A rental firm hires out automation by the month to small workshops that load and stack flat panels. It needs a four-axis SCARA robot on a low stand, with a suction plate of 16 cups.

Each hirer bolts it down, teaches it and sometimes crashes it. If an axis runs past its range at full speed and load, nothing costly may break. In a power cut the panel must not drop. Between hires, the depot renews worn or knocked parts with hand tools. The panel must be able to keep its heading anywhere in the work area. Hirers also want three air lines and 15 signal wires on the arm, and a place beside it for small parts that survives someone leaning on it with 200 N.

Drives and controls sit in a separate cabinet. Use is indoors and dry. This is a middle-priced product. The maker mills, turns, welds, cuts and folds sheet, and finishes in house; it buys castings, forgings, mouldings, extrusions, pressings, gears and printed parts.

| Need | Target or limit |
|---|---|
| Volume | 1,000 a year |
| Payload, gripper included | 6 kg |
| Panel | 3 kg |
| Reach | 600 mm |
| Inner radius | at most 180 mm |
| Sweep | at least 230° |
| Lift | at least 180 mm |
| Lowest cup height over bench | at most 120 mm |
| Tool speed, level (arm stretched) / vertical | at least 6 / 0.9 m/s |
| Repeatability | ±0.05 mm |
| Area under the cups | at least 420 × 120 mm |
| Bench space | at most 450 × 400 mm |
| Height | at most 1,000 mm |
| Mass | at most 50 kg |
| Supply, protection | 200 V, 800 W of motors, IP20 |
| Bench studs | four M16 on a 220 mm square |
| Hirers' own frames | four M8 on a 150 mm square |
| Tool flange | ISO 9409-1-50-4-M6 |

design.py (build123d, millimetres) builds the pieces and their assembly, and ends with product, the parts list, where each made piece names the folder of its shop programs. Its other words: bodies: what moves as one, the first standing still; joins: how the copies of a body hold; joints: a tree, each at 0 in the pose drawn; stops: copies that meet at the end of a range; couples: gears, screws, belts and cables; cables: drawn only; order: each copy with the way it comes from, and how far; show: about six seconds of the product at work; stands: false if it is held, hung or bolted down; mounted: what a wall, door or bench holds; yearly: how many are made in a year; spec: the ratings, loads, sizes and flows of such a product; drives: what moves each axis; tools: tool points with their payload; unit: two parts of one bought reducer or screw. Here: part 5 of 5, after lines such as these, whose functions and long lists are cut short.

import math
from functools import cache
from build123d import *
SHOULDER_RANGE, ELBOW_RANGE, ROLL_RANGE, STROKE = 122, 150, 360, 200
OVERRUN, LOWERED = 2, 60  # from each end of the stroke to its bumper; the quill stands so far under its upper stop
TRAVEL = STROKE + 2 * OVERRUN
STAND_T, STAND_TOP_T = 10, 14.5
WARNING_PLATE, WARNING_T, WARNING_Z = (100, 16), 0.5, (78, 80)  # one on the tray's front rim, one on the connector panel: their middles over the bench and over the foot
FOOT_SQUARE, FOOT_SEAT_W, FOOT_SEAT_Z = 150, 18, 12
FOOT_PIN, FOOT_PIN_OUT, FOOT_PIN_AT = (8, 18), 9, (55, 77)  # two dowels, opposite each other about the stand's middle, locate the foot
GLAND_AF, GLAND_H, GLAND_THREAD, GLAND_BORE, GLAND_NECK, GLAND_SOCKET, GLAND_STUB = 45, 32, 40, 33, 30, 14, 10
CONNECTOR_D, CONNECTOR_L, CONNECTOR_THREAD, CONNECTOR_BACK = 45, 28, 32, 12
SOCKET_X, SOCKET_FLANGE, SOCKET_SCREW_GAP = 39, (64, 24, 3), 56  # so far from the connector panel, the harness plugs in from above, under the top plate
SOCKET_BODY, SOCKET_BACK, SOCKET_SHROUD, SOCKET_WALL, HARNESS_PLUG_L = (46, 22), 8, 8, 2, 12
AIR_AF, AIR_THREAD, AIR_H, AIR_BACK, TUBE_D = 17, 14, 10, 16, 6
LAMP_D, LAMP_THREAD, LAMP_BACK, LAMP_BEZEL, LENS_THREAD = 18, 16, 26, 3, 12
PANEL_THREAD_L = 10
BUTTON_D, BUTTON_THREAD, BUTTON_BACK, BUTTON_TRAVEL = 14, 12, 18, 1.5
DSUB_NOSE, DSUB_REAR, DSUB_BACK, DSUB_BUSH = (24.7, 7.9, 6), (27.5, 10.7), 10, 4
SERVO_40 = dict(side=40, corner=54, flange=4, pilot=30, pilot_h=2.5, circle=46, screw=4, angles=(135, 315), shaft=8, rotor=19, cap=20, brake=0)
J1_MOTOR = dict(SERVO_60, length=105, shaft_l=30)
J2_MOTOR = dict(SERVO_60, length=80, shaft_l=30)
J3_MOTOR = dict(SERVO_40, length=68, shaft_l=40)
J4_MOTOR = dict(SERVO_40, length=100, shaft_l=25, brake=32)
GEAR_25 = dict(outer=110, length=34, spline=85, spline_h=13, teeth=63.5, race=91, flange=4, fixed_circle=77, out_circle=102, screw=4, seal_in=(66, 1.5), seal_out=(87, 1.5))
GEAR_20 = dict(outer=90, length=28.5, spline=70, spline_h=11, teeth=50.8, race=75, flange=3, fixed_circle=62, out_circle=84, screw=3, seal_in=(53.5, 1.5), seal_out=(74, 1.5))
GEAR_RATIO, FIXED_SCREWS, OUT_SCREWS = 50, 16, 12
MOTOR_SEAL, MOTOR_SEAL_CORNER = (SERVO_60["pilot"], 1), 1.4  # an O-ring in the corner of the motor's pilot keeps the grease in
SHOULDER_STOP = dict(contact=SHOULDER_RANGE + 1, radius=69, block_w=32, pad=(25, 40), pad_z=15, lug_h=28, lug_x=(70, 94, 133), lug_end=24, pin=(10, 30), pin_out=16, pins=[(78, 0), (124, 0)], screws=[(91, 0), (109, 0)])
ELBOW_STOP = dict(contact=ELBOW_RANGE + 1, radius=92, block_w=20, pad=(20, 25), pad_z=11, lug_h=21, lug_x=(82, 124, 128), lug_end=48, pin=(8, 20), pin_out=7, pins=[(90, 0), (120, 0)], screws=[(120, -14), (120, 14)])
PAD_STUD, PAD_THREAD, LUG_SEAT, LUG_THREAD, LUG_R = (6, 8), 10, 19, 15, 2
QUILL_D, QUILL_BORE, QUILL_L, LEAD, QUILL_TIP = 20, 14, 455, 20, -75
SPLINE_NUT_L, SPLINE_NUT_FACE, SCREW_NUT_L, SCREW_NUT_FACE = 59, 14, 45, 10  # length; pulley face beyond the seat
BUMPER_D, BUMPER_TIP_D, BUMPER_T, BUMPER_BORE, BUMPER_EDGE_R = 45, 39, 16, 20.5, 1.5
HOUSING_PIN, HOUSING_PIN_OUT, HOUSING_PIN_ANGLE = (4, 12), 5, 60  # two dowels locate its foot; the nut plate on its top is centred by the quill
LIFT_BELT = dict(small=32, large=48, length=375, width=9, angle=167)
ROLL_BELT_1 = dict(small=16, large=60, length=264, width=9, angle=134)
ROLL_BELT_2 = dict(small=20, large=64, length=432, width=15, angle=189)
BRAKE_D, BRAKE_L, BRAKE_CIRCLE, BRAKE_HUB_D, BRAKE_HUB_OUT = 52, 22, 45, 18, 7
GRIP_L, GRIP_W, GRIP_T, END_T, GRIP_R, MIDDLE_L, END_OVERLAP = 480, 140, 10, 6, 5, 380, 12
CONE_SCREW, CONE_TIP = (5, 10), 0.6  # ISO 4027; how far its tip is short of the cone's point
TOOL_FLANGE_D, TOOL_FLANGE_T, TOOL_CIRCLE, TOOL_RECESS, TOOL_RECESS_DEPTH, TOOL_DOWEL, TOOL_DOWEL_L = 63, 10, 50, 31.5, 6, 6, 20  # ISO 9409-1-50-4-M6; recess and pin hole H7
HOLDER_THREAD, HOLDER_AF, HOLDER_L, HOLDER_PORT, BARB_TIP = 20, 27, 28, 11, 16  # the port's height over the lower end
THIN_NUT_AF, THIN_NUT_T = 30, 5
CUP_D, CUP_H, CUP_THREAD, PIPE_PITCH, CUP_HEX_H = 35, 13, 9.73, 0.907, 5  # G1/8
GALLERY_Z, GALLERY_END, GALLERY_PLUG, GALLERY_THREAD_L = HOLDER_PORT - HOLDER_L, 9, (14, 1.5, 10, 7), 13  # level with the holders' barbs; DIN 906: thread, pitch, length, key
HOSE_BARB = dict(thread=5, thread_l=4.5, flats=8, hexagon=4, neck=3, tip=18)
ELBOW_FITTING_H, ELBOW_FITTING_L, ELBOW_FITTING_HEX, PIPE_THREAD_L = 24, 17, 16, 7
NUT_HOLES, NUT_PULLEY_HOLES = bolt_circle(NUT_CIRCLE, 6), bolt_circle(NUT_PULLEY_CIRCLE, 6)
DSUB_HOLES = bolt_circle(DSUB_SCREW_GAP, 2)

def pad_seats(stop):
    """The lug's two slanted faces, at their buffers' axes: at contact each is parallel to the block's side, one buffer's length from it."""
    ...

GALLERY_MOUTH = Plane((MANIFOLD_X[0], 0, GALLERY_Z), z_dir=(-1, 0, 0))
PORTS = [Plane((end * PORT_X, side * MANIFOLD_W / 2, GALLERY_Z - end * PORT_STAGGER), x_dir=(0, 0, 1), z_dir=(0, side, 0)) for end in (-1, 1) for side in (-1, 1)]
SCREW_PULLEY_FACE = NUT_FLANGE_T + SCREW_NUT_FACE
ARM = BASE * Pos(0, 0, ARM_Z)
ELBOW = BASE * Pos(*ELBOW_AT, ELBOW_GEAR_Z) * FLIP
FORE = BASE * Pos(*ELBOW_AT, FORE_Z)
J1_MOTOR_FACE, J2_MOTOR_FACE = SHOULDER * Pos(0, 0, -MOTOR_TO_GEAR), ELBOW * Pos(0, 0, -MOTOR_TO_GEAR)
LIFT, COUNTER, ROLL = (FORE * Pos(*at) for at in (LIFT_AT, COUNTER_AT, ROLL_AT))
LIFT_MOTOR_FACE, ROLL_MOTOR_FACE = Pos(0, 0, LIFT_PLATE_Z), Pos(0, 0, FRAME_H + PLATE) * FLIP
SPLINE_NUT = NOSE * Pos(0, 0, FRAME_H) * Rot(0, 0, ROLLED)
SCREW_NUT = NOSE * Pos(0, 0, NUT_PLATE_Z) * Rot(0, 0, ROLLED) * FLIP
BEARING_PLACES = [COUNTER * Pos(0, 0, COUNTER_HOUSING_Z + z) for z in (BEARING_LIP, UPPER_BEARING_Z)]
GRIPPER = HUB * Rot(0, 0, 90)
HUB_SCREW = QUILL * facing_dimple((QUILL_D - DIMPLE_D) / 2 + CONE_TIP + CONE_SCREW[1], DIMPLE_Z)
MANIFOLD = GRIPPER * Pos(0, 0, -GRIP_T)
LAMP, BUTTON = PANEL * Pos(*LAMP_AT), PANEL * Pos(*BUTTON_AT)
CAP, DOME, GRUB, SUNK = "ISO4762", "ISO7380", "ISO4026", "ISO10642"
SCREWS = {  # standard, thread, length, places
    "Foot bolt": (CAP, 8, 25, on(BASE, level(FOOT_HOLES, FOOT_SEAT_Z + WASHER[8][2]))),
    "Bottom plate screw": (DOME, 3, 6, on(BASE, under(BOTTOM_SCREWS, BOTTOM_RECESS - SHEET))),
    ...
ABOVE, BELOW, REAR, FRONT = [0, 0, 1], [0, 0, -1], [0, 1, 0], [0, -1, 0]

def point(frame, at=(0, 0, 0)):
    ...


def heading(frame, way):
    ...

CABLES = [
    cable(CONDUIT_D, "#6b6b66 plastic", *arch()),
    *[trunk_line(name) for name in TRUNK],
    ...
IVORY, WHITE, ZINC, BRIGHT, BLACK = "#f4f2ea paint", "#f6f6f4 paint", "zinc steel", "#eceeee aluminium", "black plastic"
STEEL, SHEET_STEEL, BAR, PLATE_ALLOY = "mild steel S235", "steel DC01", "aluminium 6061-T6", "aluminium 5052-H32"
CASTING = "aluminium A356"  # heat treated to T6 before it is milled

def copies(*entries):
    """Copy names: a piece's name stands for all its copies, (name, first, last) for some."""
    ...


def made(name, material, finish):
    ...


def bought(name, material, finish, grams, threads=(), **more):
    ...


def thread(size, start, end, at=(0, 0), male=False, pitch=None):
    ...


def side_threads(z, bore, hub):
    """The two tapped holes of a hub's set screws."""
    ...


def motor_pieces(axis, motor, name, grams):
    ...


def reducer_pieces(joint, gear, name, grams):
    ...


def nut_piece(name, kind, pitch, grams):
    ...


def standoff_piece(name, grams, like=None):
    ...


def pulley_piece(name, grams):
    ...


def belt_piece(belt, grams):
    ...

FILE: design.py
def pad_piece(stop, hardness, joules, grams):
    size, reach = PAD_STUD
    return bought("polyurethane buffer {} x {}, {}, takes {} J, on a steel stud M{} x {}".format(*stop["pad"], hardness, joules, size, reach), "TPU", "#c9a24a plastic", grams, [thread(size, 0, -reach, male=True)])


def holder_piece(kind, length, plate, grams):
    threads = [thread(HOLDER_THREAD, 0, plate + THIN_NUT_T + 3, male=True, pitch=1), thread(CUP_THREAD, -length, 8.5 - length, pitch=PIPE_PITCH)]
    return bought(f"suction cup holder M20 x 1, G1/8 female, {kind}", "aluminium", BRIGHT, grams, threads)


def pin_piece(diameter, length):
    return bought(f"hardened dowel pin {diameter} m6 x {length}, steel, ISO 8734", "hardened steel, 60 HRC", "ground steel", round(0.00617 * diameter ** 2 * length, 1))


SPLINE_UNIT = f"ball screw spline 20 x 20, hollow shaft {QUILL_L} long with two ring grooves, with two rotating nuts"
CELL_UNIT = "encoder battery holder for one 1/2 AA cell, with 0.1 A resettable fuse, blocking diode and keyed 4-way cable plug"
BRAKE_UNIT = "spring-applied brake 24 V 7 W, 0.5 N m, with square hub"
LAMP_UNIT, BUTTON_UNIT = "LED pilot lamp 16 mm, amber, 24 V 0.5 W", "panel push button 12 mm, momentary, 24 V 2 A"
CUP_UNIT = "vacuum suction cup 35 mm, flat, nitrile, G1/8 male with a 0.7 mm flow restrictor, 32 N"
PIECES = {
    **made("Floor plate", STEEL, WHITE), **made("Stand flange", STEEL, WHITE), **made("Column", STEEL, WHITE), **made("Stand top", STEEL, WHITE), **made("Tray", "structural steel S355", WHITE),
    **made("Base", CASTING, IVORY), **made("Upper arm", CASTING, IVORY), **made("Forearm frame", CASTING, IVORY),
    **made("Cover", "ABS V0", "#f4f2ea plastic"), **made("Lower cover", "ABS V0", "#f4f2ea plastic"),
    **made("Top plate", SHEET_STEEL, IVORY), **made("Bottom plate", SHEET_STEEL, ZINC), **made("Connector panel", SHEET_STEEL, IVORY), **made("Battery cover", SHEET_STEEL, IVORY),
    **made("User panel", SHEET_STEEL, IVORY), **made("Panel support", SHEET_STEEL, ZINC), **made("Socket bracket", SHEET_STEEL, ZINC),
    **made("J1 flange", BAR, BRIGHT), **made("J2 flange", BAR, BRIGHT), **made("Generator washer", STEEL, "blackened steel"),
    **made("Buffer block", "structural steel S355", ZINC), **made("Shoulder lug", BAR, BRIGHT), **made("Elbow block", BAR, BRIGHT), **made("Elbow lug", BAR, BRIGHT),
    **made("Lift plate", STEEL, ZINC), **made("Roll plate", STEEL, ZINC), **made("Counter plate", STEEL, ZINC), **made("Counter housing", BAR, BRIGHT), **made("Countershaft", "steel C45", "steel"),
    **made("Bearing spacer", BAR, BRIGHT), **made("Spline pulley", BAR, BRIGHT), **made("Screw pulley", BAR, BRIGHT), **made("Nut housing", "aluminium 6063-T6", BRIGHT), **made("Nut plate", BAR, BRIGHT),
    **made("Stop collar", "aluminium 7075-T6", BRIGHT), **made("Lower collar", "aluminium 7075-T6", BRIGHT), **made("Bumper", "rubber NBR", "black rubber"), **made("Junction board", "FR4", "green plastic"),
    **made("Gripper hub", BAR, BRIGHT), **made("Tool spigot", BAR, BRIGHT), **made("Gripper plate", BAR, BRIGHT), **made("End plate", PLATE_ALLOY, BRIGHT), **made("Manifold", BAR, BRIGHT),

    **motor_pieces("J1", J1_MOTOR, "AC servo motor 60 mm, 400 W, 1.27 N m, 200 V 2.8 A, with shaft seal and absolute encoder", (850, 280, 70)),
    **motor_pieces("J2", J2_MOTOR, "AC servo motor 60 mm, 200 W, 0.64 N m, 200 V 1.5 A, with shaft seal and absolute encoder", (570, 160, 70)),
    **motor_pieces("Lift", J3_MOTOR, "AC servo motor 40 mm, 100 W, 0.32 N m, 200 V 1.1 A, long shaft, with absolute encoder", (310, 80, 40)),
    **motor_pieces("Roll", J4_MOTOR, "AC servo motor 40 mm, 100 W, 0.32 N m, 200 V 1.1 A, with absolute encoder and spring-applied brake 24 V 6.3 W, 0.32 N m", (310, 88, 40, 185, 5)),
    **reducer_pieces("J1", GEAR_25, "strain wave reducer, hat type, high torque, size 25, 50:1, with crossed roller bearing", (230, 385, 370, 130, 195)),
    **reducer_pieces("J2", GEAR_20, "strain wave reducer, hat type, size 20, 50:1, with crossed roller bearing", (150, 235, 215, 70, 140)),
    "Quill": bought(SPLINE_UNIT, "steel", "steel", 505),
    "Spline nut": bought(SPLINE_UNIT, "steel", "steel", 290, [thread(4, SPLINE_NUT_FACE, SPLINE_NUT_FACE - 10, at) for at in NUT_PULLEY_HOLES]),
    "Screw nut": bought(SPLINE_UNIT, "steel", "steel", 270, [thread(4, SCREW_PULLEY_FACE, SCREW_PULLEY_FACE - 10, at) for at in NUT_PULLEY_HOLES]),
    "Spline nut ring": bought(SPLINE_UNIT, "steel", "steel", 170),
    "Screw nut ring": bought(SPLINE_UNIT, "steel", "steel", 170),
    "Brake": bought(BRAKE_UNIT, "steel", ZINC, 220),
    "Brake disc": bought(BRAKE_UNIT, "phenolic laminate", "dark grey plastic", 8),
    "Brake hub": bought(BRAKE_UNIT, "steel", "steel", 16, side_threads(-BRAKE_HUB_OUT / 2, SERVO_40["shaft"], BRAKE_HUB_D)),
    **pulley_piece("Lift motor pulley", 28), **pulley_piece("Roll motor pulley", 7), **pulley_piece("Large counter pulley", 84), **pulley_piece("Small counter pulley", 14),
    "Lift belt": belt_piece(LIFT_BELT, 9), "First roll belt": belt_piece(ROLL_BELT_1, 6), "Second roll belt": belt_piece(ROLL_BELT_2, 17),
    "Bearing inner ring": {"bought": "BEARING 6200"}, "Bearing outer ring": {"bought": "BEARING 6200"},
    "Circlip": bought("bore circlip DIN 472 30 x 1.2, groove 31.4 x 1.3", "spring steel", "blackened steel", 2.1, flexible=True),
    "Snap ring": bought("round wire snap ring DIN 7993 A20, on a shaft 20, wire 2", "spring steel", "steel, oiled", 1.44, flexible=True),
    "Key": bought("parallel key DIN6885 A 5 x 5 x 16, steel C45", "steel C45", "steel", 2.9),
    "J1 stop pin": pin_piece(*SHOULDER_STOP["pin"]), "J2 stop pin": pin_piece(*ELBOW_STOP["pin"]), "Housing pin": pin_piece(*HOUSING_PIN), "Foot pin": pin_piece(*FOOT_PIN), "Tool dowel": pin_piece(TOOL_DOWEL, TOOL_DOWEL_L),
    "Buffer pad": pad_piece(SHOULDER_STOP, "60 Shore D", 130, 30), "Elbow pad": pad_piece(ELBOW_STOP, "95 Shore A", 45, 14),
    "Hub set screw": bought("cone point set screw ISO 4027 M{} x {}".format(*CONE_SCREW), "steel", "blackened steel", 1.1, [thread(CONE_SCREW[0], 0, CONE_SCREW[0] / 2 - CONE_TIP - CONE_SCREW[1], male=True)]),
    "Toothed washer": bought("serrated lock washer DIN 6798 A, M4", "spring steel", ZINC, 0.15), "Top plate washer": bought("serrated lock washer DIN 6798 A, M5", "spring steel", ZINC, 0.25),
    "Motor O-ring": {"bought": "ORING {}x{}".format(*MOTOR_SEAL)}, "Earth washer": {"bought": "DIN137 M4"}, "Earth nut": {"bought": "ISO4032 M4"},
    "Warning plate": bought("printed warning plate {} x {} x {}, aluminium, self-adhesive".format(*WARNING_PLATE, WARNING_T), "aluminium", "#f2b705 paint", 2.2),
    "Stand screw": {"bought": f"{SUNK} M10x{2 * STAND_T}"}, "Foot washer": {"bought": "ISO7089 M8"}, **{name: {"bought": "ISO7089 M4"} for name in ("Slot washer", "Cover washer", "Clip washer")},
    **{name: {"bought": f"{standard} M{size}x{length}", "finish": ZINC} for name, (standard, size, length, _) in SCREWS.items()},
    **standoff_piece("Lift post", 15), **standoff_piece("Brake post", 6), **standoff_piece("Board post", 3),
    **standoff_piece("D-sub screwlock", 1), **standoff_piece("Clip post", 15, like="Lift post"), "Tube clip": bought("nylon P-clip 6 mm, 10 wide, M4, black", "PA6", BLACK, 0.65, flexible=True),

    "Gland": bought("swivel conduit gland M40 x 1.5 for 34 mm conduit", "PA6", "#8a8a85 plastic", 30, [thread(GLAND_THREAD, 0, -GLAND_STUB, male=True, pitch=1.5)]),
    "Gland insert": bought("slit multiple sealing insert for an M40 gland, 13 holes, cord grip", "rubber NBR", "black rubber", 6),
    "Connector": bought("circular panel connector M32 x 1.5, 41 pins, 250 V 10 A, keyed", "zinc", "#8a8a85 paint", 110, [thread(CONNECTOR_THREAD, 0, -CONNECTOR_BACK, male=True, pitch=1.5)]),
    "Harness socket": bought("rectangular panel socket, 56 ways, 250 V 8.5 A, keyed, with a jack nut M4", "PBT-GF30", "dark grey plastic", 28, [thread(4, SOCKET_FLANGE[2], -SOCKET_BACK)]),
    "Harness plug": bought("rectangular cable plug, 56 ways, 250 V 8.5 A, keyed", "PBT-GF30", "dark grey plastic", 28),
    "Air fitting": bought("bulkhead push-in fitting M14 x 1 for 6 mm tube", "brass", "chrome", 18, [thread(AIR_THREAD, 0, -AIR_BACK, male=True, pitch=1)]),
    "D-sub": bought("D-sub panel socket, 15 pins, 3 A, with threaded bushes M3", "steel", "chrome", 9, [thread(3, 0, -DSUB_BUSH, at) for at in DSUB_HOLES]),
    "Lamp": bought(LAMP_UNIT, "aluminium", "black paint", 11, [thread(LAMP_THREAD, 0, -PANEL_THREAD_L, male=True, pitch=1), thread(LENS_THREAD, LAMP_BEZEL, -LAMP_BEZEL, pitch=0.75)]),
    "Lamp lens": bought(LAMP_UNIT, "PC", "#f2b705 plastic", 2, [thread(LENS_THREAD, LAMP_BEZEL, -1, male=True, pitch=0.75)]),
    "Button": bought(BUTTON_UNIT, "brass", "chrome", 8, [thread(BUTTON_THREAD, 0, -PANEL_THREAD_L, male=True, pitch=1)]), "Button cap": bought(BUTTON_UNIT, "PC", "white plastic", 1),
    **nut_piece("Gland nut", "lock nut", 1.5, 19), **nut_piece("Connector nut", "earthing lock nut with cutting teeth", 1.5, 11),
    **nut_piece("Air fitting nut", "panel nut", 1, 3), **nut_piece("Lamp nut", "panel nut", 1, 3), **nut_piece("Button nut", "panel nut", 1, 1.5),
    "Cell": bought("lithium cell ER14250, 3.6 V 1.2 Ah, not rechargeable", "steel", "#5a3d8a plastic", 10), "Cell holder": bought(CELL_UNIT, "PA6", BLACK, 6), "Cell plug": bought(CELL_UNIT, "PA6", "white plastic", 0.5),
    "Earth terminal": bought("crimp ring terminal M4 for one wire of 1.5 mm2", "copper", "tin", 1),
    "Gallery plug": bought("taper screw plug DIN906 M14x1.5, steel, hexagon socket 7", STEEL, "blackened steel", 9.4, [thread(GALLERY_PLUG[0], 0, -GALLERY_PLUG[2], male=True, pitch=GALLERY_PLUG[1])]),
    "Hose barb": bought("hose barb fitting M5, hose 4 mm, straight, brass", "brass", "brass", 3.4, [thread(HOSE_BARB["thread"], 0, -HOSE_BARB["thread_l"], male=True)]),
    "Hose elbow": bought("extended swivel push-in elbow G1/8 for 6 mm tube", "brass", "chrome", 30, [thread(CUP_THREAD, 0, -PIPE_THREAD_L, male=True, pitch=PIPE_PITCH)]),
    "Cup holder": holder_piece("two barbs", HOLDER_L, GRIP_T, 33), "End cup holder": holder_piece("one barb", HOLDER_L - END_T, END_T, 26), **nut_piece("Holder nut", "thin nut", 1, 19),
    "Cup fitting": bought(CUP_UNIT, "brass", "chrome", 12.5, [thread(CUP_THREAD, 0, 7.5, male=True, pitch=PIPE_PITCH)]), "Cup": bought(CUP_UNIT, "rubber NBR", "#e8e6de rubber", 3.3, flexible=True),
}


def put(way, travel, *entries):
    return {"put": copies(*entries), "from": way, "travel": travel}


def start(*entries):
    return {"put": copies(*entries)}


def group(name, way, travel, *steps):
    """A subassembly that is built aside and then put in."""
    return [{"group": name, "steps": [step for entry in steps for step in (entry if isinstance(entry, list) else [entry])]}, {"put": [f"@{name}"], "from": way, "travel": travel}]


def drive_in(name, *numbers):
    """Screws of one row, each along its own axis."""
    _, _, length, places = SCREWS[name]
    ways = {}
    for k in numbers or range(1, len(places) + 1):
        ways.setdefault(tuple(heading(places[k - 1], ABOVE)), []).append(f"{name}-{k}")
    return [{"put": names, "from": list(way), "travel": length + 40} for way, names in ways.items()]


def joint_drive(joint, number, out, back):
    """Reducer and motor on their flange; out is the way that the shaft points."""
    return [
        start(f"{joint} flange"), put(out, 20, f"{joint} inner O-ring"),
        put(out, 40, *(f"{joint} {part}" for part in ("circular spline", "inner ring", "outer ring", "flexspline", "wave generator"))), drive_in(f"{joint} spline screw"),
        group(f"{joint} motor", back, 60, start(f"{joint} stator", f"{joint} rotor", f"{joint} encoder"), put(out, 40, ("Motor O-ring", number)), put(FRONT, 40, ("Key", number))), drive_in(f"{joint} motor screw"),
        put(out, 40, ("Generator washer", number)), drive_in(f"{joint} shaft screw"), drive_in(f"{joint} generator screw"),
    ]


def lug_with_pads(joint, frame, stop, pad, *pins):
    """A stop's lug with its dowels and buffers, put under its link."""
    pads = [put(heading(frame * seat.location, ABOVE), 20, (pad, k)) for k, seat in enumerate(pad_seats(stop), 1)]
    return group(f"{joint} stop", BELOW, 40, start(f"{joint} lug"), put(ABOVE, 25, *pins), *pads) + drive_in(f"{joint} lug screw")


def wound(name):
    """An endless belt is looped over its two pulleys while its plate is loose, and tensioned by the slots"""
    return {"put": copies(name), "in_place": "wound"}


def earthed(way, travel, *numbers):
    """The stack under each of these earth screws or nuts."""
    return [put(way, travel, *((name, k) for k in numbers)) for name in ("Toothed washer", "Earth terminal", "Earth washer")]


def end_stop(number, collar, way, travel):
    """The collar is pushed past its groove, the ring sprung in, and the collar drawn back onto the ring and clamped."""
    return [put(way, travel + BUMPER_T, ("Bumper", number)), put(way, travel, collar), put(way, travel, ("Snap ring", number)), *drive_in("Clamp screw", number)]


# The forearm is built on the bench, in a fixture that leaves room under its nose for the quill.
FOREARM_STEPS = [
    start("Forearm frame"), lug_with_pads("Elbow", FORE, ELBOW_STOP, "Elbow pad", ("J2 stop pin", 3, 4)), put(BELOW, 40, ("Air fitting", 8)), put(ABOVE, 40, ("Air fitting nut", 8)),
    group("nut housing", ABOVE, 20, start("Nut housing"), put(BELOW, 20, "Housing pin")), drive_in("Housing screw"),
    group("J2 drive", BELOW, 130, *joint_drive("J2", 2, BELOW, ABOVE)), drive_in("J2 flange screw"),
    put(ABOVE, 130, "Spline nut", "Spline nut ring"), drive_in("Spline ring screw"), put(ABOVE, 70, "Spline pulley"), drive_in("Spline pulley screw"),
    # The first roll belt comes down on the large pulley, and the roll motor's pulley is lowered into its slack loop.
    group("countershaft", ABOVE, 100, start("Counter housing"), put(BELOW, 20, "Counter plate"), drive_in("Counter housing screw"),
          group("shaft", ABOVE, 70, start("Countershaft"), put(BELOW, 45, ("Bearing inner ring", 1), ("Bearing outer ring", 1)), put(ABOVE, 60, "Bearing spacer"), put(ABOVE, 50, ("Bearing inner ring", 2), ("Bearing outer ring", 2))),
          put(ABOVE, 45, "Circlip"), put(BELOW, 35, "Large counter pulley"), put(ABOVE, 40, "Small counter pulley"), drive_in("Set screw", 5, 6, 7, 8), wound("First roll belt")),
    group("roll motor", ABOVE, 100, start("Roll plate"), put(ABOVE, 40, "Roll stator", "Roll rotor", "Roll brake", "Roll brake disc", "Roll encoder"), drive_in("Roll motor screw"), put(BELOW, 35, "Roll motor pulley"), drive_in("Set screw", 3, 4)),
    wound("Second roll belt"), put(ABOVE, 90, ("Slot washer", 1, 6)), drive_in("Slot screw", *range(1, 7)),
    put(ABOVE, 80, "Lift post", "Board post", "Clip post"), put(ABOVE, 30, "Tube clip"), put(ABOVE, 30, "Clip washer"), drive_in("Clip screw"),
    group("lift motor", ABOVE, 110, start("Lift plate"), put(BELOW, 60, "Lift stator", "Lift rotor", "Lift encoder"), drive_in("Lift motor screw"), put(ABOVE, 50, "Lift motor pulley"), drive_in("Set screw", 1, 2),
          put(ABOVE, 30, "Brake hub"), drive_in("Set screw", 9, 10)),
    # The lift belt is laid into the open housing, and the screw pulley, which has no flanges, comes down into its loop.
    wound("Lift belt"),
    group("screw nut", ABOVE, 70, start("Nut plate"), put(BELOW, 40, "Screw nut", "Screw nut ring"), drive_in("Screw ring screw"), put(BELOW, 20, "Screw pulley"), drive_in("Screw pulley screw")),
    # Each nut comes on a sleeve that keeps its balls in, and the quill pushes the sleeves out as it comes up through them, its open groove spinning the screw nut
    put(BELOW, 420, "Quill"),
    # The nut plate floats on its loose screws while the quill is run through its stroke, which brings the screw nut in line with the spline nut; then they are tightened, and the lift belt is tensioned.
    drive_in("Nut plate screw"), put(ABOVE, 70, ("Slot washer", 7, 9)), drive_in("Slot screw", 7, 8, 9),
    put(ABOVE, 50, "Brake post"), put(ABOVE, 30, "Brake", "Brake disc"), drive_in("Brake screw"),
    put(BELOW, 150, "Lower cover"), drive_in("Lower cover screw"), end_stop(1, "Lower collar", BELOW, 70),
    put(ABOVE, 100, "Junction board"), drive_in("Board screw"),
]
ORDER = [
    *group("stand", ABOVE, 20, start("Stand flange"), put(ABOVE, 30, "Column"), put(ABOVE, 130, "Tray"), put(ABOVE, 30, "Stand top"), put(BELOW, 30, "Floor plate"), put(BELOW, 40, "Stand screw"), put(ABOVE, 20, "Foot pin")),
    *group("base", ABOVE, 40, start("Base"), put(ABOVE, 40, "Buffer block"), drive_in("Buffer screw"), put(BELOW, 20, "Bottom plate"), drive_in("Bottom plate screw")),
    put(ABOVE, 170, "Foot washer"), *drive_in("Foot bolt"),
    *group("J1 drive", ABOVE, 160, *joint_drive("J1", 1, ABOVE, BELOW)), *drive_in("J1 flange screw"),
    # J1's leads are plugged in with the connector panel held behind the base, and the cell's with its cover held behind the panel; their loops then go in ahead of them.
    *group("connector panel", REAR, 90, start("Connector panel"), put(REAR, 40, "Connector", ("Air fitting", 1, 4)), put(FRONT, 30, "Connector nut", ("Air fitting nut", 1, 4), ("D-sub", 1)),
           put(REAR, 30, ("D-sub screwlock", 1, 2)), drive_in("Earth screw", 1, 2), earthed(FRONT, 30, 1, 2), put(FRONT, 30, "Earth nut"),
           put(FRONT, 30, "Socket bracket"), drive_in("Bracket screw"), put(ABOVE, 30, "Harness socket"), drive_in("Socket screw")),
    *drive_in("Rear panel screw"),
    *group("battery", REAR, 60, start("Battery cover"), put(FRONT, 20, "Cell holder", "Cell plug"), drive_in("Cell holder screw"), put(FRONT, 30, "Cell")), *drive_in("Battery cover screw"),
    put(FRONT, 20, ("Warning plate", 1)), put(REAR, 20, ("Warning plate", 2)),
    # The conduit harness is made up and tested beforehand, and is changed whole with top plate and user panel: a plug and an earth screw under the top plate, plugs and an earth screw in the forearm, push-in fittings for air.
    put(ABOVE, 100, "Harness plug"), *drive_in("Jack screw"), *earthed(ABOVE, 30, 3, 4), *drive_in("Earth screw", 3, 4),
    *group("top plate", ABOVE, 70, start("Top plate"), put(ABOVE, 30, ("Gland", 1)), put(BELOW, 20, ("Gland nut", 1), ("Gland insert", 1))), *drive_in("Small top screw"),
    put(ABOVE, 50, "Top plate washer"), *drive_in("Large top screw"), put(ABOVE, 20, "J1 outer O-ring"),
    *group("upper arm", ABOVE, 60, start("Upper arm"), lug_with_pads("Shoulder", ARM, SHOULDER_STOP, "Buffer pad", "J1 stop pin"),
           group("elbow block", ABOVE, 30, start("Elbow block"), put(BELOW, 20, ("J2 stop pin", 1, 2))), drive_in("Elbow block screw")), *drive_in("J1 output screw"),
    put(ABOVE, 40, "J2 outer O-ring"), *group("forearm", ABOVE, 60, *FOREARM_STEPS), *drive_in("J2 output screw"),
    *earthed(ABOVE, 80, 5), *drive_in("Earth screw", 5),

    *group("user panel", ABOVE, 130, start("User panel"), put(ABOVE, 40, ("Gland", 2), ("Air fitting", 5, 7)), put(ABOVE, 40, "Lamp", "Lamp lens"), put(ABOVE, 40, "Button", "Button cap"),
           put(BELOW, 40, ("Gland nut", 2), ("Gland insert", 2), ("Air fitting nut", 5, 7), "Lamp nut", "Button nut"), put(BELOW, 40, ("D-sub", 2)), put(ABOVE, 30, ("D-sub screwlock", 3, 4)), put(BELOW, 40, "Panel support"), drive_in("Support top screw")),
    *drive_in("Support foot screw"),
    # The cover is threaded on the conduit beforehand. With the quill raised and its eight screws out, it slides 200 up quill and conduit and bares belts, motors and board; the upper collar stays on.
    put(ABOVE, 310, "Cover"), put(ABOVE, 170, "Cover washer"), *drive_in("Front cover screw"), *drive_in("Rear cover screw"), *drive_in("Panel corner screw"),
    *end_stop(2, "Stop collar", ABOVE, 40),
    *group("gripper", BELOW, 50, start("Gripper hub"), group("gripper plate", BELOW, 20, start("Gripper plate"), put(ABOVE, 20, "Tool spigot", "Tool dowel")), drive_in("Tool screw"),
           group("manifold", BELOW, 30, start("Manifold"), put(heading(MANIFOLD, GALLERY_MOUTH.z_dir), 20, "Gallery plug"), [put(heading(MANIFOLD, seat.z_dir), 20, ("Hose barb", k)) for k, seat in enumerate(PORTS, 1)]),
           drive_in("Manifold screw"), put(BELOW, 30, "End plate"), drive_in("End plate screw"),
           put(BELOW, 50, "Cup holder", "End cup holder"), put(ABOVE, 30, "Holder nut"), put(ABOVE, 40, "Hose elbow"), put(BELOW, 30, "Cup fitting", "Cup")),
    put(heading(HUB_SCREW, ABOVE), 20, "Hub set screw"), *drive_in("Clamp screw", 3, 4),  # the cone finds the dimple, which sets the angle and hangs the tool, before the clamp is drawn
]

BODIES = {
    "base": copies("Floor plate", "Base"),
    "J1 rotor": copies("J1 rotor", "J1 wave generator", ("Key", 1), ("Generator washer", 1), "J1 shaft screw", "J1 generator screw"),
    "upper arm": copies("Upper arm", "J1 outer ring", "J1 flexspline", "J1 outer O-ring", "J1 output screw", "Shoulder lug", "Shoulder lug screw", "J1 stop pin", "Buffer pad",
                        "Elbow block", "Elbow block screw", ("J2 stop pin", 1, 2), "J2 outer ring", "J2 flexspline", "J2 outer O-ring", "J2 output screw"),
    "J2 rotor": copies("J2 rotor", "J2 wave generator", ("Key", 2), ("Generator washer", 2), "J2 shaft screw", "J2 generator screw"),
    "forearm": copies(
        "Forearm frame", "J2 flange", "J2 circular spline", "J2 inner ring", "J2 inner O-ring", ("Motor O-ring", 2), "J2 stator", "J2 encoder", "J2 spline screw", "J2 motor screw", "J2 flange screw",
        "Elbow lug", "Elbow lug screw", ("J2 stop pin", 3, 4), "Elbow pad",
        "Cover", "Cover washer", "Front cover screw", "Rear cover screw", "Panel corner screw", "Lower cover", "Lower cover screw", "Panel support", "Support foot screw", "Support top screw", "User panel", ("Gland", 2), ("Gland insert", 2), ("Gland nut", 2),
        ("Air fitting", 5, 8), ("Air fitting nut", 5, 8), ("D-sub", 2), ("D-sub screwlock", 3, 4), "Lamp", "Lamp lens", "Lamp nut", "Button", "Button nut",
        ("Toothed washer", 5), ("Earth terminal", 5), ("Earth washer", 5), ("Earth screw", 5), "Clip post", "Tube clip", "Clip washer", "Clip screw",
        "Board post", "Junction board", "Board screw", "Lift post", "Lift plate", "Lift stator", "Lift encoder", "Lift motor screw", "Brake post", "Brake", "Brake screw", "Lift belt",
        "Roll plate", "Roll stator", "Roll brake", "Roll encoder", "Roll motor screw", "First roll belt", "Counter plate", "Counter housing", "Counter housing screw", "Bearing outer ring", "Bearing spacer", "Circlip",
        "Second roll belt", "Slot washer", "Slot screw", "Spline nut ring", "Spline ring screw", "Nut housing", "Housing screw", "Housing pin", "Nut plate", "Nut plate screw", "Screw nut ring", "Screw ring screw"),
    "lift rotor": copies("Lift rotor", "Lift motor pulley", "Brake disc", "Brake hub", ("Set screw", 1, 2), ("Set screw", 9, 10)),
    "roll rotor": copies("Roll rotor", "Roll brake disc", "Roll motor pulley", ("Set screw", 3, 4)),
    "countershaft": copies("Countershaft", "Bearing inner ring", "Large counter pulley", "Small counter pulley", ("Set screw", 5, 8)),
    "screw nut": copies("Screw nut", "Screw pulley", "Screw pulley screw"),
    "spline nut": copies("Spline nut", "Spline pulley", "Spline pulley screw"),
    "quill": copies("Quill", "Stop collar", "Lower collar", "Snap ring", "Bumper", "Clamp screw", "Gripper hub", "Hub set screw", "Tool dowel", "Tool spigot", "Tool screw", "Gripper plate", "End plate", "End plate screw",
                    "Manifold", "Manifold screw", "Gallery plug", "Hose barb", "Hose elbow", "Cup holder", "End cup holder", "Holder nut", "Cup fitting", "Cup"),
    "button": copies("Button cap"),
}


def upright(name, kind, parent, moves, frame, **more):
    return {"name": name, "type": kind, "on": parent, "moves": moves, "at": point(frame), "axis": ABOVE, **more}


def pick(shoulder, elbow):
    """A move of both links that keeps the gripper square to the stand."""
    return {"shoulder": shoulder, "elbow": elbow, "roll": -shoulder - elbow}


product = {
    "name": "SCARA robot, 600 mm, on a stand with a suction plate",
    "yearly": 1000,
    "pieces": PIECES,
    "bodies": BODIES,
    # All screws but the earth screws and those through plastic go in with threadlocker, and the manifold's fittings with thread sealant
    "joins": [
        ["Column-1", "Stand flange-1", "weld"], ["Stand top-1", "Column-1", "weld"], ["Tray-1", "Column-1", "weld"],
        *[[pin, "Shoulder lug-1", "press"] for pin in copies("J1 stop pin")], *[[pin, "Nut housing-1", "press"] for pin in copies("Housing pin")],
        *[[pin, "Elbow block-1", "press"] for pin in copies(("J2 stop pin", 1, 2))], *[[pin, "Elbow lug-1", "press"] for pin in copies(("J2 stop pin", 3, 4))],
        *[[pin, "Stand top-1", "press"] for pin in copies("Foot pin")], ["Tool dowel-1", "Gripper plate-1", "press"], ["Tool spigot-1", "Gripper plate-1", "press"],
        *[[f"Bearing inner ring-{k}", "Countershaft-1", "press"] for k in (1, 2)],
        ["Warning plate-1", "Tray-1", "glue"], ["Warning plate-2", "Connector panel-1", "glue"],
        ["Bumper-1", "Lower collar-1", "glue"], ["Bumper-2", "Stop collar-1", "glue"], *[[collar, "Quill-1", "clamp"] for collar in copies("Lower collar", "Stop collar")],
        *[[wire, "Quill-1", "snap"] for wire in copies("Snap ring")],
        *[[f"Gland insert-{k}", f"Gland-{k}", "press"] for k in (1, 2)],
        ["Gripper hub-1", "Quill-1", "clamp"], ["Cell-1", "Cell holder-1", "snap"], ["Circlip-1", "Counter housing-1", "snap"],
    ],
    # The controller keeps the folded forearm off the conduit, the gripper off the base, and a panel's acceleration under 40 m/s2. The robot runs behind a guard.
    "joints": [
        upright("shoulder", "hinge", "base", "upper arm", ARM, range=[-SHOULDER_RANGE, SHOULDER_RANGE]),
        upright("elbow", "hinge", "upper arm", "forearm", ELBOW, range=[-ELBOW_RANGE, ELBOW_RANGE], after={"roll": 90}),  # the long gripper passes the base only broadside
        upright("roll", "hinge", "forearm", "spline nut", SPLINE_NUT, range=[-ROLL_RANGE, ROLL_RANGE]),
        upright("lift", "slide", "spline nut", "quill", SPLINE_NUT, range=[LOWERED - TRAVEL, LOWERED]),
        upright("J1 rotor", "hinge", "base", "J1 rotor", J1_MOTOR_FACE),
        upright("J2 rotor", "hinge", "forearm", "J2 rotor", J2_MOTOR_FACE),
        upright("screw nut", "hinge", "forearm", "screw nut", SCREW_NUT),
        upright("lift rotor", "hinge", "forearm", "lift rotor", LIFT * LIFT_MOTOR_FACE),
        upright("countershaft", "hinge", "forearm", "countershaft", BEARING_PLACES[0]),
        upright("roll rotor", "hinge", "forearm", "roll rotor", ROLL * ROLL_MOTOR_FACE),
        upright("brake button", "slide", "forearm", "button", BUTTON, range=[-BUTTON_TRAVEL, 0], holds_by=["Button cap-1", "Button-1"]),  # it doesn't stay in: its own spring returns it
    ],
    "stops": [
        {"joint": "lift", "at": LOWERED, "between": ["Bumper-1", "Spline nut-1"]},
        {"joint": "lift", "at": LOWERED - TRAVEL, "between": ["Bumper-2", "Screw nut-1"]},
    ],
    "couples": [
        {"follows": "J1 rotor", "drive": "shoulder", "ratio": -GEAR_RATIO, "between": ["J1 wave generator-1", "J1 flexspline-1"], "unit": True},
        {"follows": "J2 rotor", "drive": "elbow", "ratio": GEAR_RATIO, "between": ["J2 wave generator-1", "J2 flexspline-1"], "unit": True},
        # The screw nut also turns with the roll, degree for degree, so that the quill keeps its height
        {"follows": "screw nut", "drive": "lift", "ratio": -360 / LEAD, "between": ["Screw nut-1", "Quill-1"], "unit": True},
        {"follows": "lift rotor", "drive": "screw nut", "between": ["Lift motor pulley-1", "Screw pulley-1"], "belt": "Lift belt-1"},
        {"follows": "countershaft", "drive": "roll", "between": ["Small counter pulley-1", "Spline pulley-1"], "belt": "Second roll belt-1"},
        {"follows": "roll rotor", "drive": "countershaft", "between": ["Roll motor pulley-1", "Large counter pulley-1"], "belt": "First roll belt-1"},
    ],
    "drives": [
        {"joint": "shoulder", "by": ["J1 stator-1", "J1 rotor-1"], "rated": 45, "peak": 127, "speed": 386},  # 1.27 N m x 50 x 0.71; the peak is the reducer's
        {"joint": "elbow", "by": ["J2 stator-1", "J2 rotor-1"], "rated": 24, "peak": 56, "speed": 600},  # 0.64 N m x 50 x 0.75; the peak is the reducer's
        {"joint": "lift", "by": ["Lift stator-1", "Lift rotor-1"], "rated": 120, "peak": 360, "speed": 1100, "brake": True, "with": "roll"},  # 0.32 N m x 1.5 on a lead of 20 x 0.8; with the roll's, its brake holds 235 N
        {"joint": "roll", "by": ["Roll stator-1", "Roll rotor-1"], "rated": 3.4, "peak": 8, "speed": 2000, "brake": True},  # 0.32 N m x 12 x 0.9; the driver limits the peak to 262 of the second belt's 300 N; the brake holds 3.8 N m
    ],
    "tools": [{"on": "Gripper hub-1", "at": point(GRIPPER), "payload_kg": 6}],  # the 6 kg include the gripper, which is drawn as well
    # Rails, all from the controller's cabinet through the round connector:
    #   200 V three-phase from four servo drivers: J1 2.8 A (8.4 peak), J2 1.5 A (4.5 peak), lift and roll 1.1 A each (3.3 peak), on the four power leads of 0.5 mm2, pins of 10 A.
    #   5 V, 0.2 A for each absolute encoder from its driver's feedback input, on the four encoder leads.
    #   24 V on the auxiliary lead to the junction board: the lift's and the roll's brakes (0.6 A together) are fed by one brake output, or by the release button behind the board's fuse; the lamp (20 mA) by the servo-on output.
    #   On the board only plugs with the same pin-out are alike: 24 V is on JST PH (brakes 2 ways, button 3, harness 4, lamp 5), the cell's 3.6 V on the larger XH (encoders 2 ways, cell 3).
    #   The quill's height is held only while both its nuts are, so the two brakes open and close together; a 33 V clamp on the board lets them close within 20 ms.
    #   3.6 V, 0.2 mA from the cell, behind its holder's fuse and diode, keeps the turn counts: J1 directly, the other three encoders through the junction board.
    #   Both its pairs end in one plug on the holder. It is changed with the controller on, whose 5 V then keep the counts.
    #   The cell's pair joins the auxiliary lead at the harness socket, and ends in a plug of its own beside that lead's
    #   The stop button and the guard switch are wired to the cabinet's two-channel input: the drivers brake the axes, the brake output drops, and then the drivers are cut (stop category 1).
    #   Without mains the brakes close, and the drivers short the four motors' windings.
    #   Three earth wires, each end with a terminal and a screw of its own on a toothed washer and a bare face: connector to rear panel, rear panel to base, and in the harness base to forearm frame.
    #   Teeth bond the top plate and the connector's shell.
    #   The 15 user lines and three air tubes run from panel to panel. The cabinet's ejector, with its vacuum switch, stays on through a stop; the cups' restrictors keep the vacuum when some of them are open.
    #   The ejector's air valve opens without current, and a non-return valve and a tank keep the vacuum if the air fails too.
    #   A valve between tank and cups vents the cups to let a panel go; without current it joins the two.
    "cables": CABLES,
    "order": ORDER,
    "show": [
        {"move": {**pick(35, -70), "lift": LOWERED - OVERRUN}, "seconds": 0.9},
        {"move": {"lift": LOWERED - OVERRUN - STROKE}, "seconds": 0.6},
        {"move": {"lift": LOWERED - OVERRUN}, "seconds": 0.6},
        {"move": {**pick(-100, 85), "roll": 105}, "seconds": 1.5},
        {"move": {"lift": LOWERED - OVERRUN - STROKE}, "seconds": 0.6},
        {"move": {"lift": LOWERED - OVERRUN}, "seconds": 0.6},
        {"move": {**pick(0, 0), "lift": 0}, "seconds": 1.2},
    ],
    "stands": False,
    "mounted": ["Floor plate-1"],  # on four M16 floor studs, whose nuts a spanner reaches under the tray; unbolted, its payload would tip it
    "spec": {
        "grams": 44000,  # an estimate: about 18 kg of robot, 3 of gripper and 23 of stand
        "volts": 200, "watts": 800, "ip": 20,
        "mates": [["Base-1", f"holes {FOOT_SQUARE}"], ["Gripper hub-1", f"PCD {TOOL_CIRCLE}"]],
        "loads": [{"on": "Gripper hub-1", "newtons": 60, "way": BELOW}],
    },
}
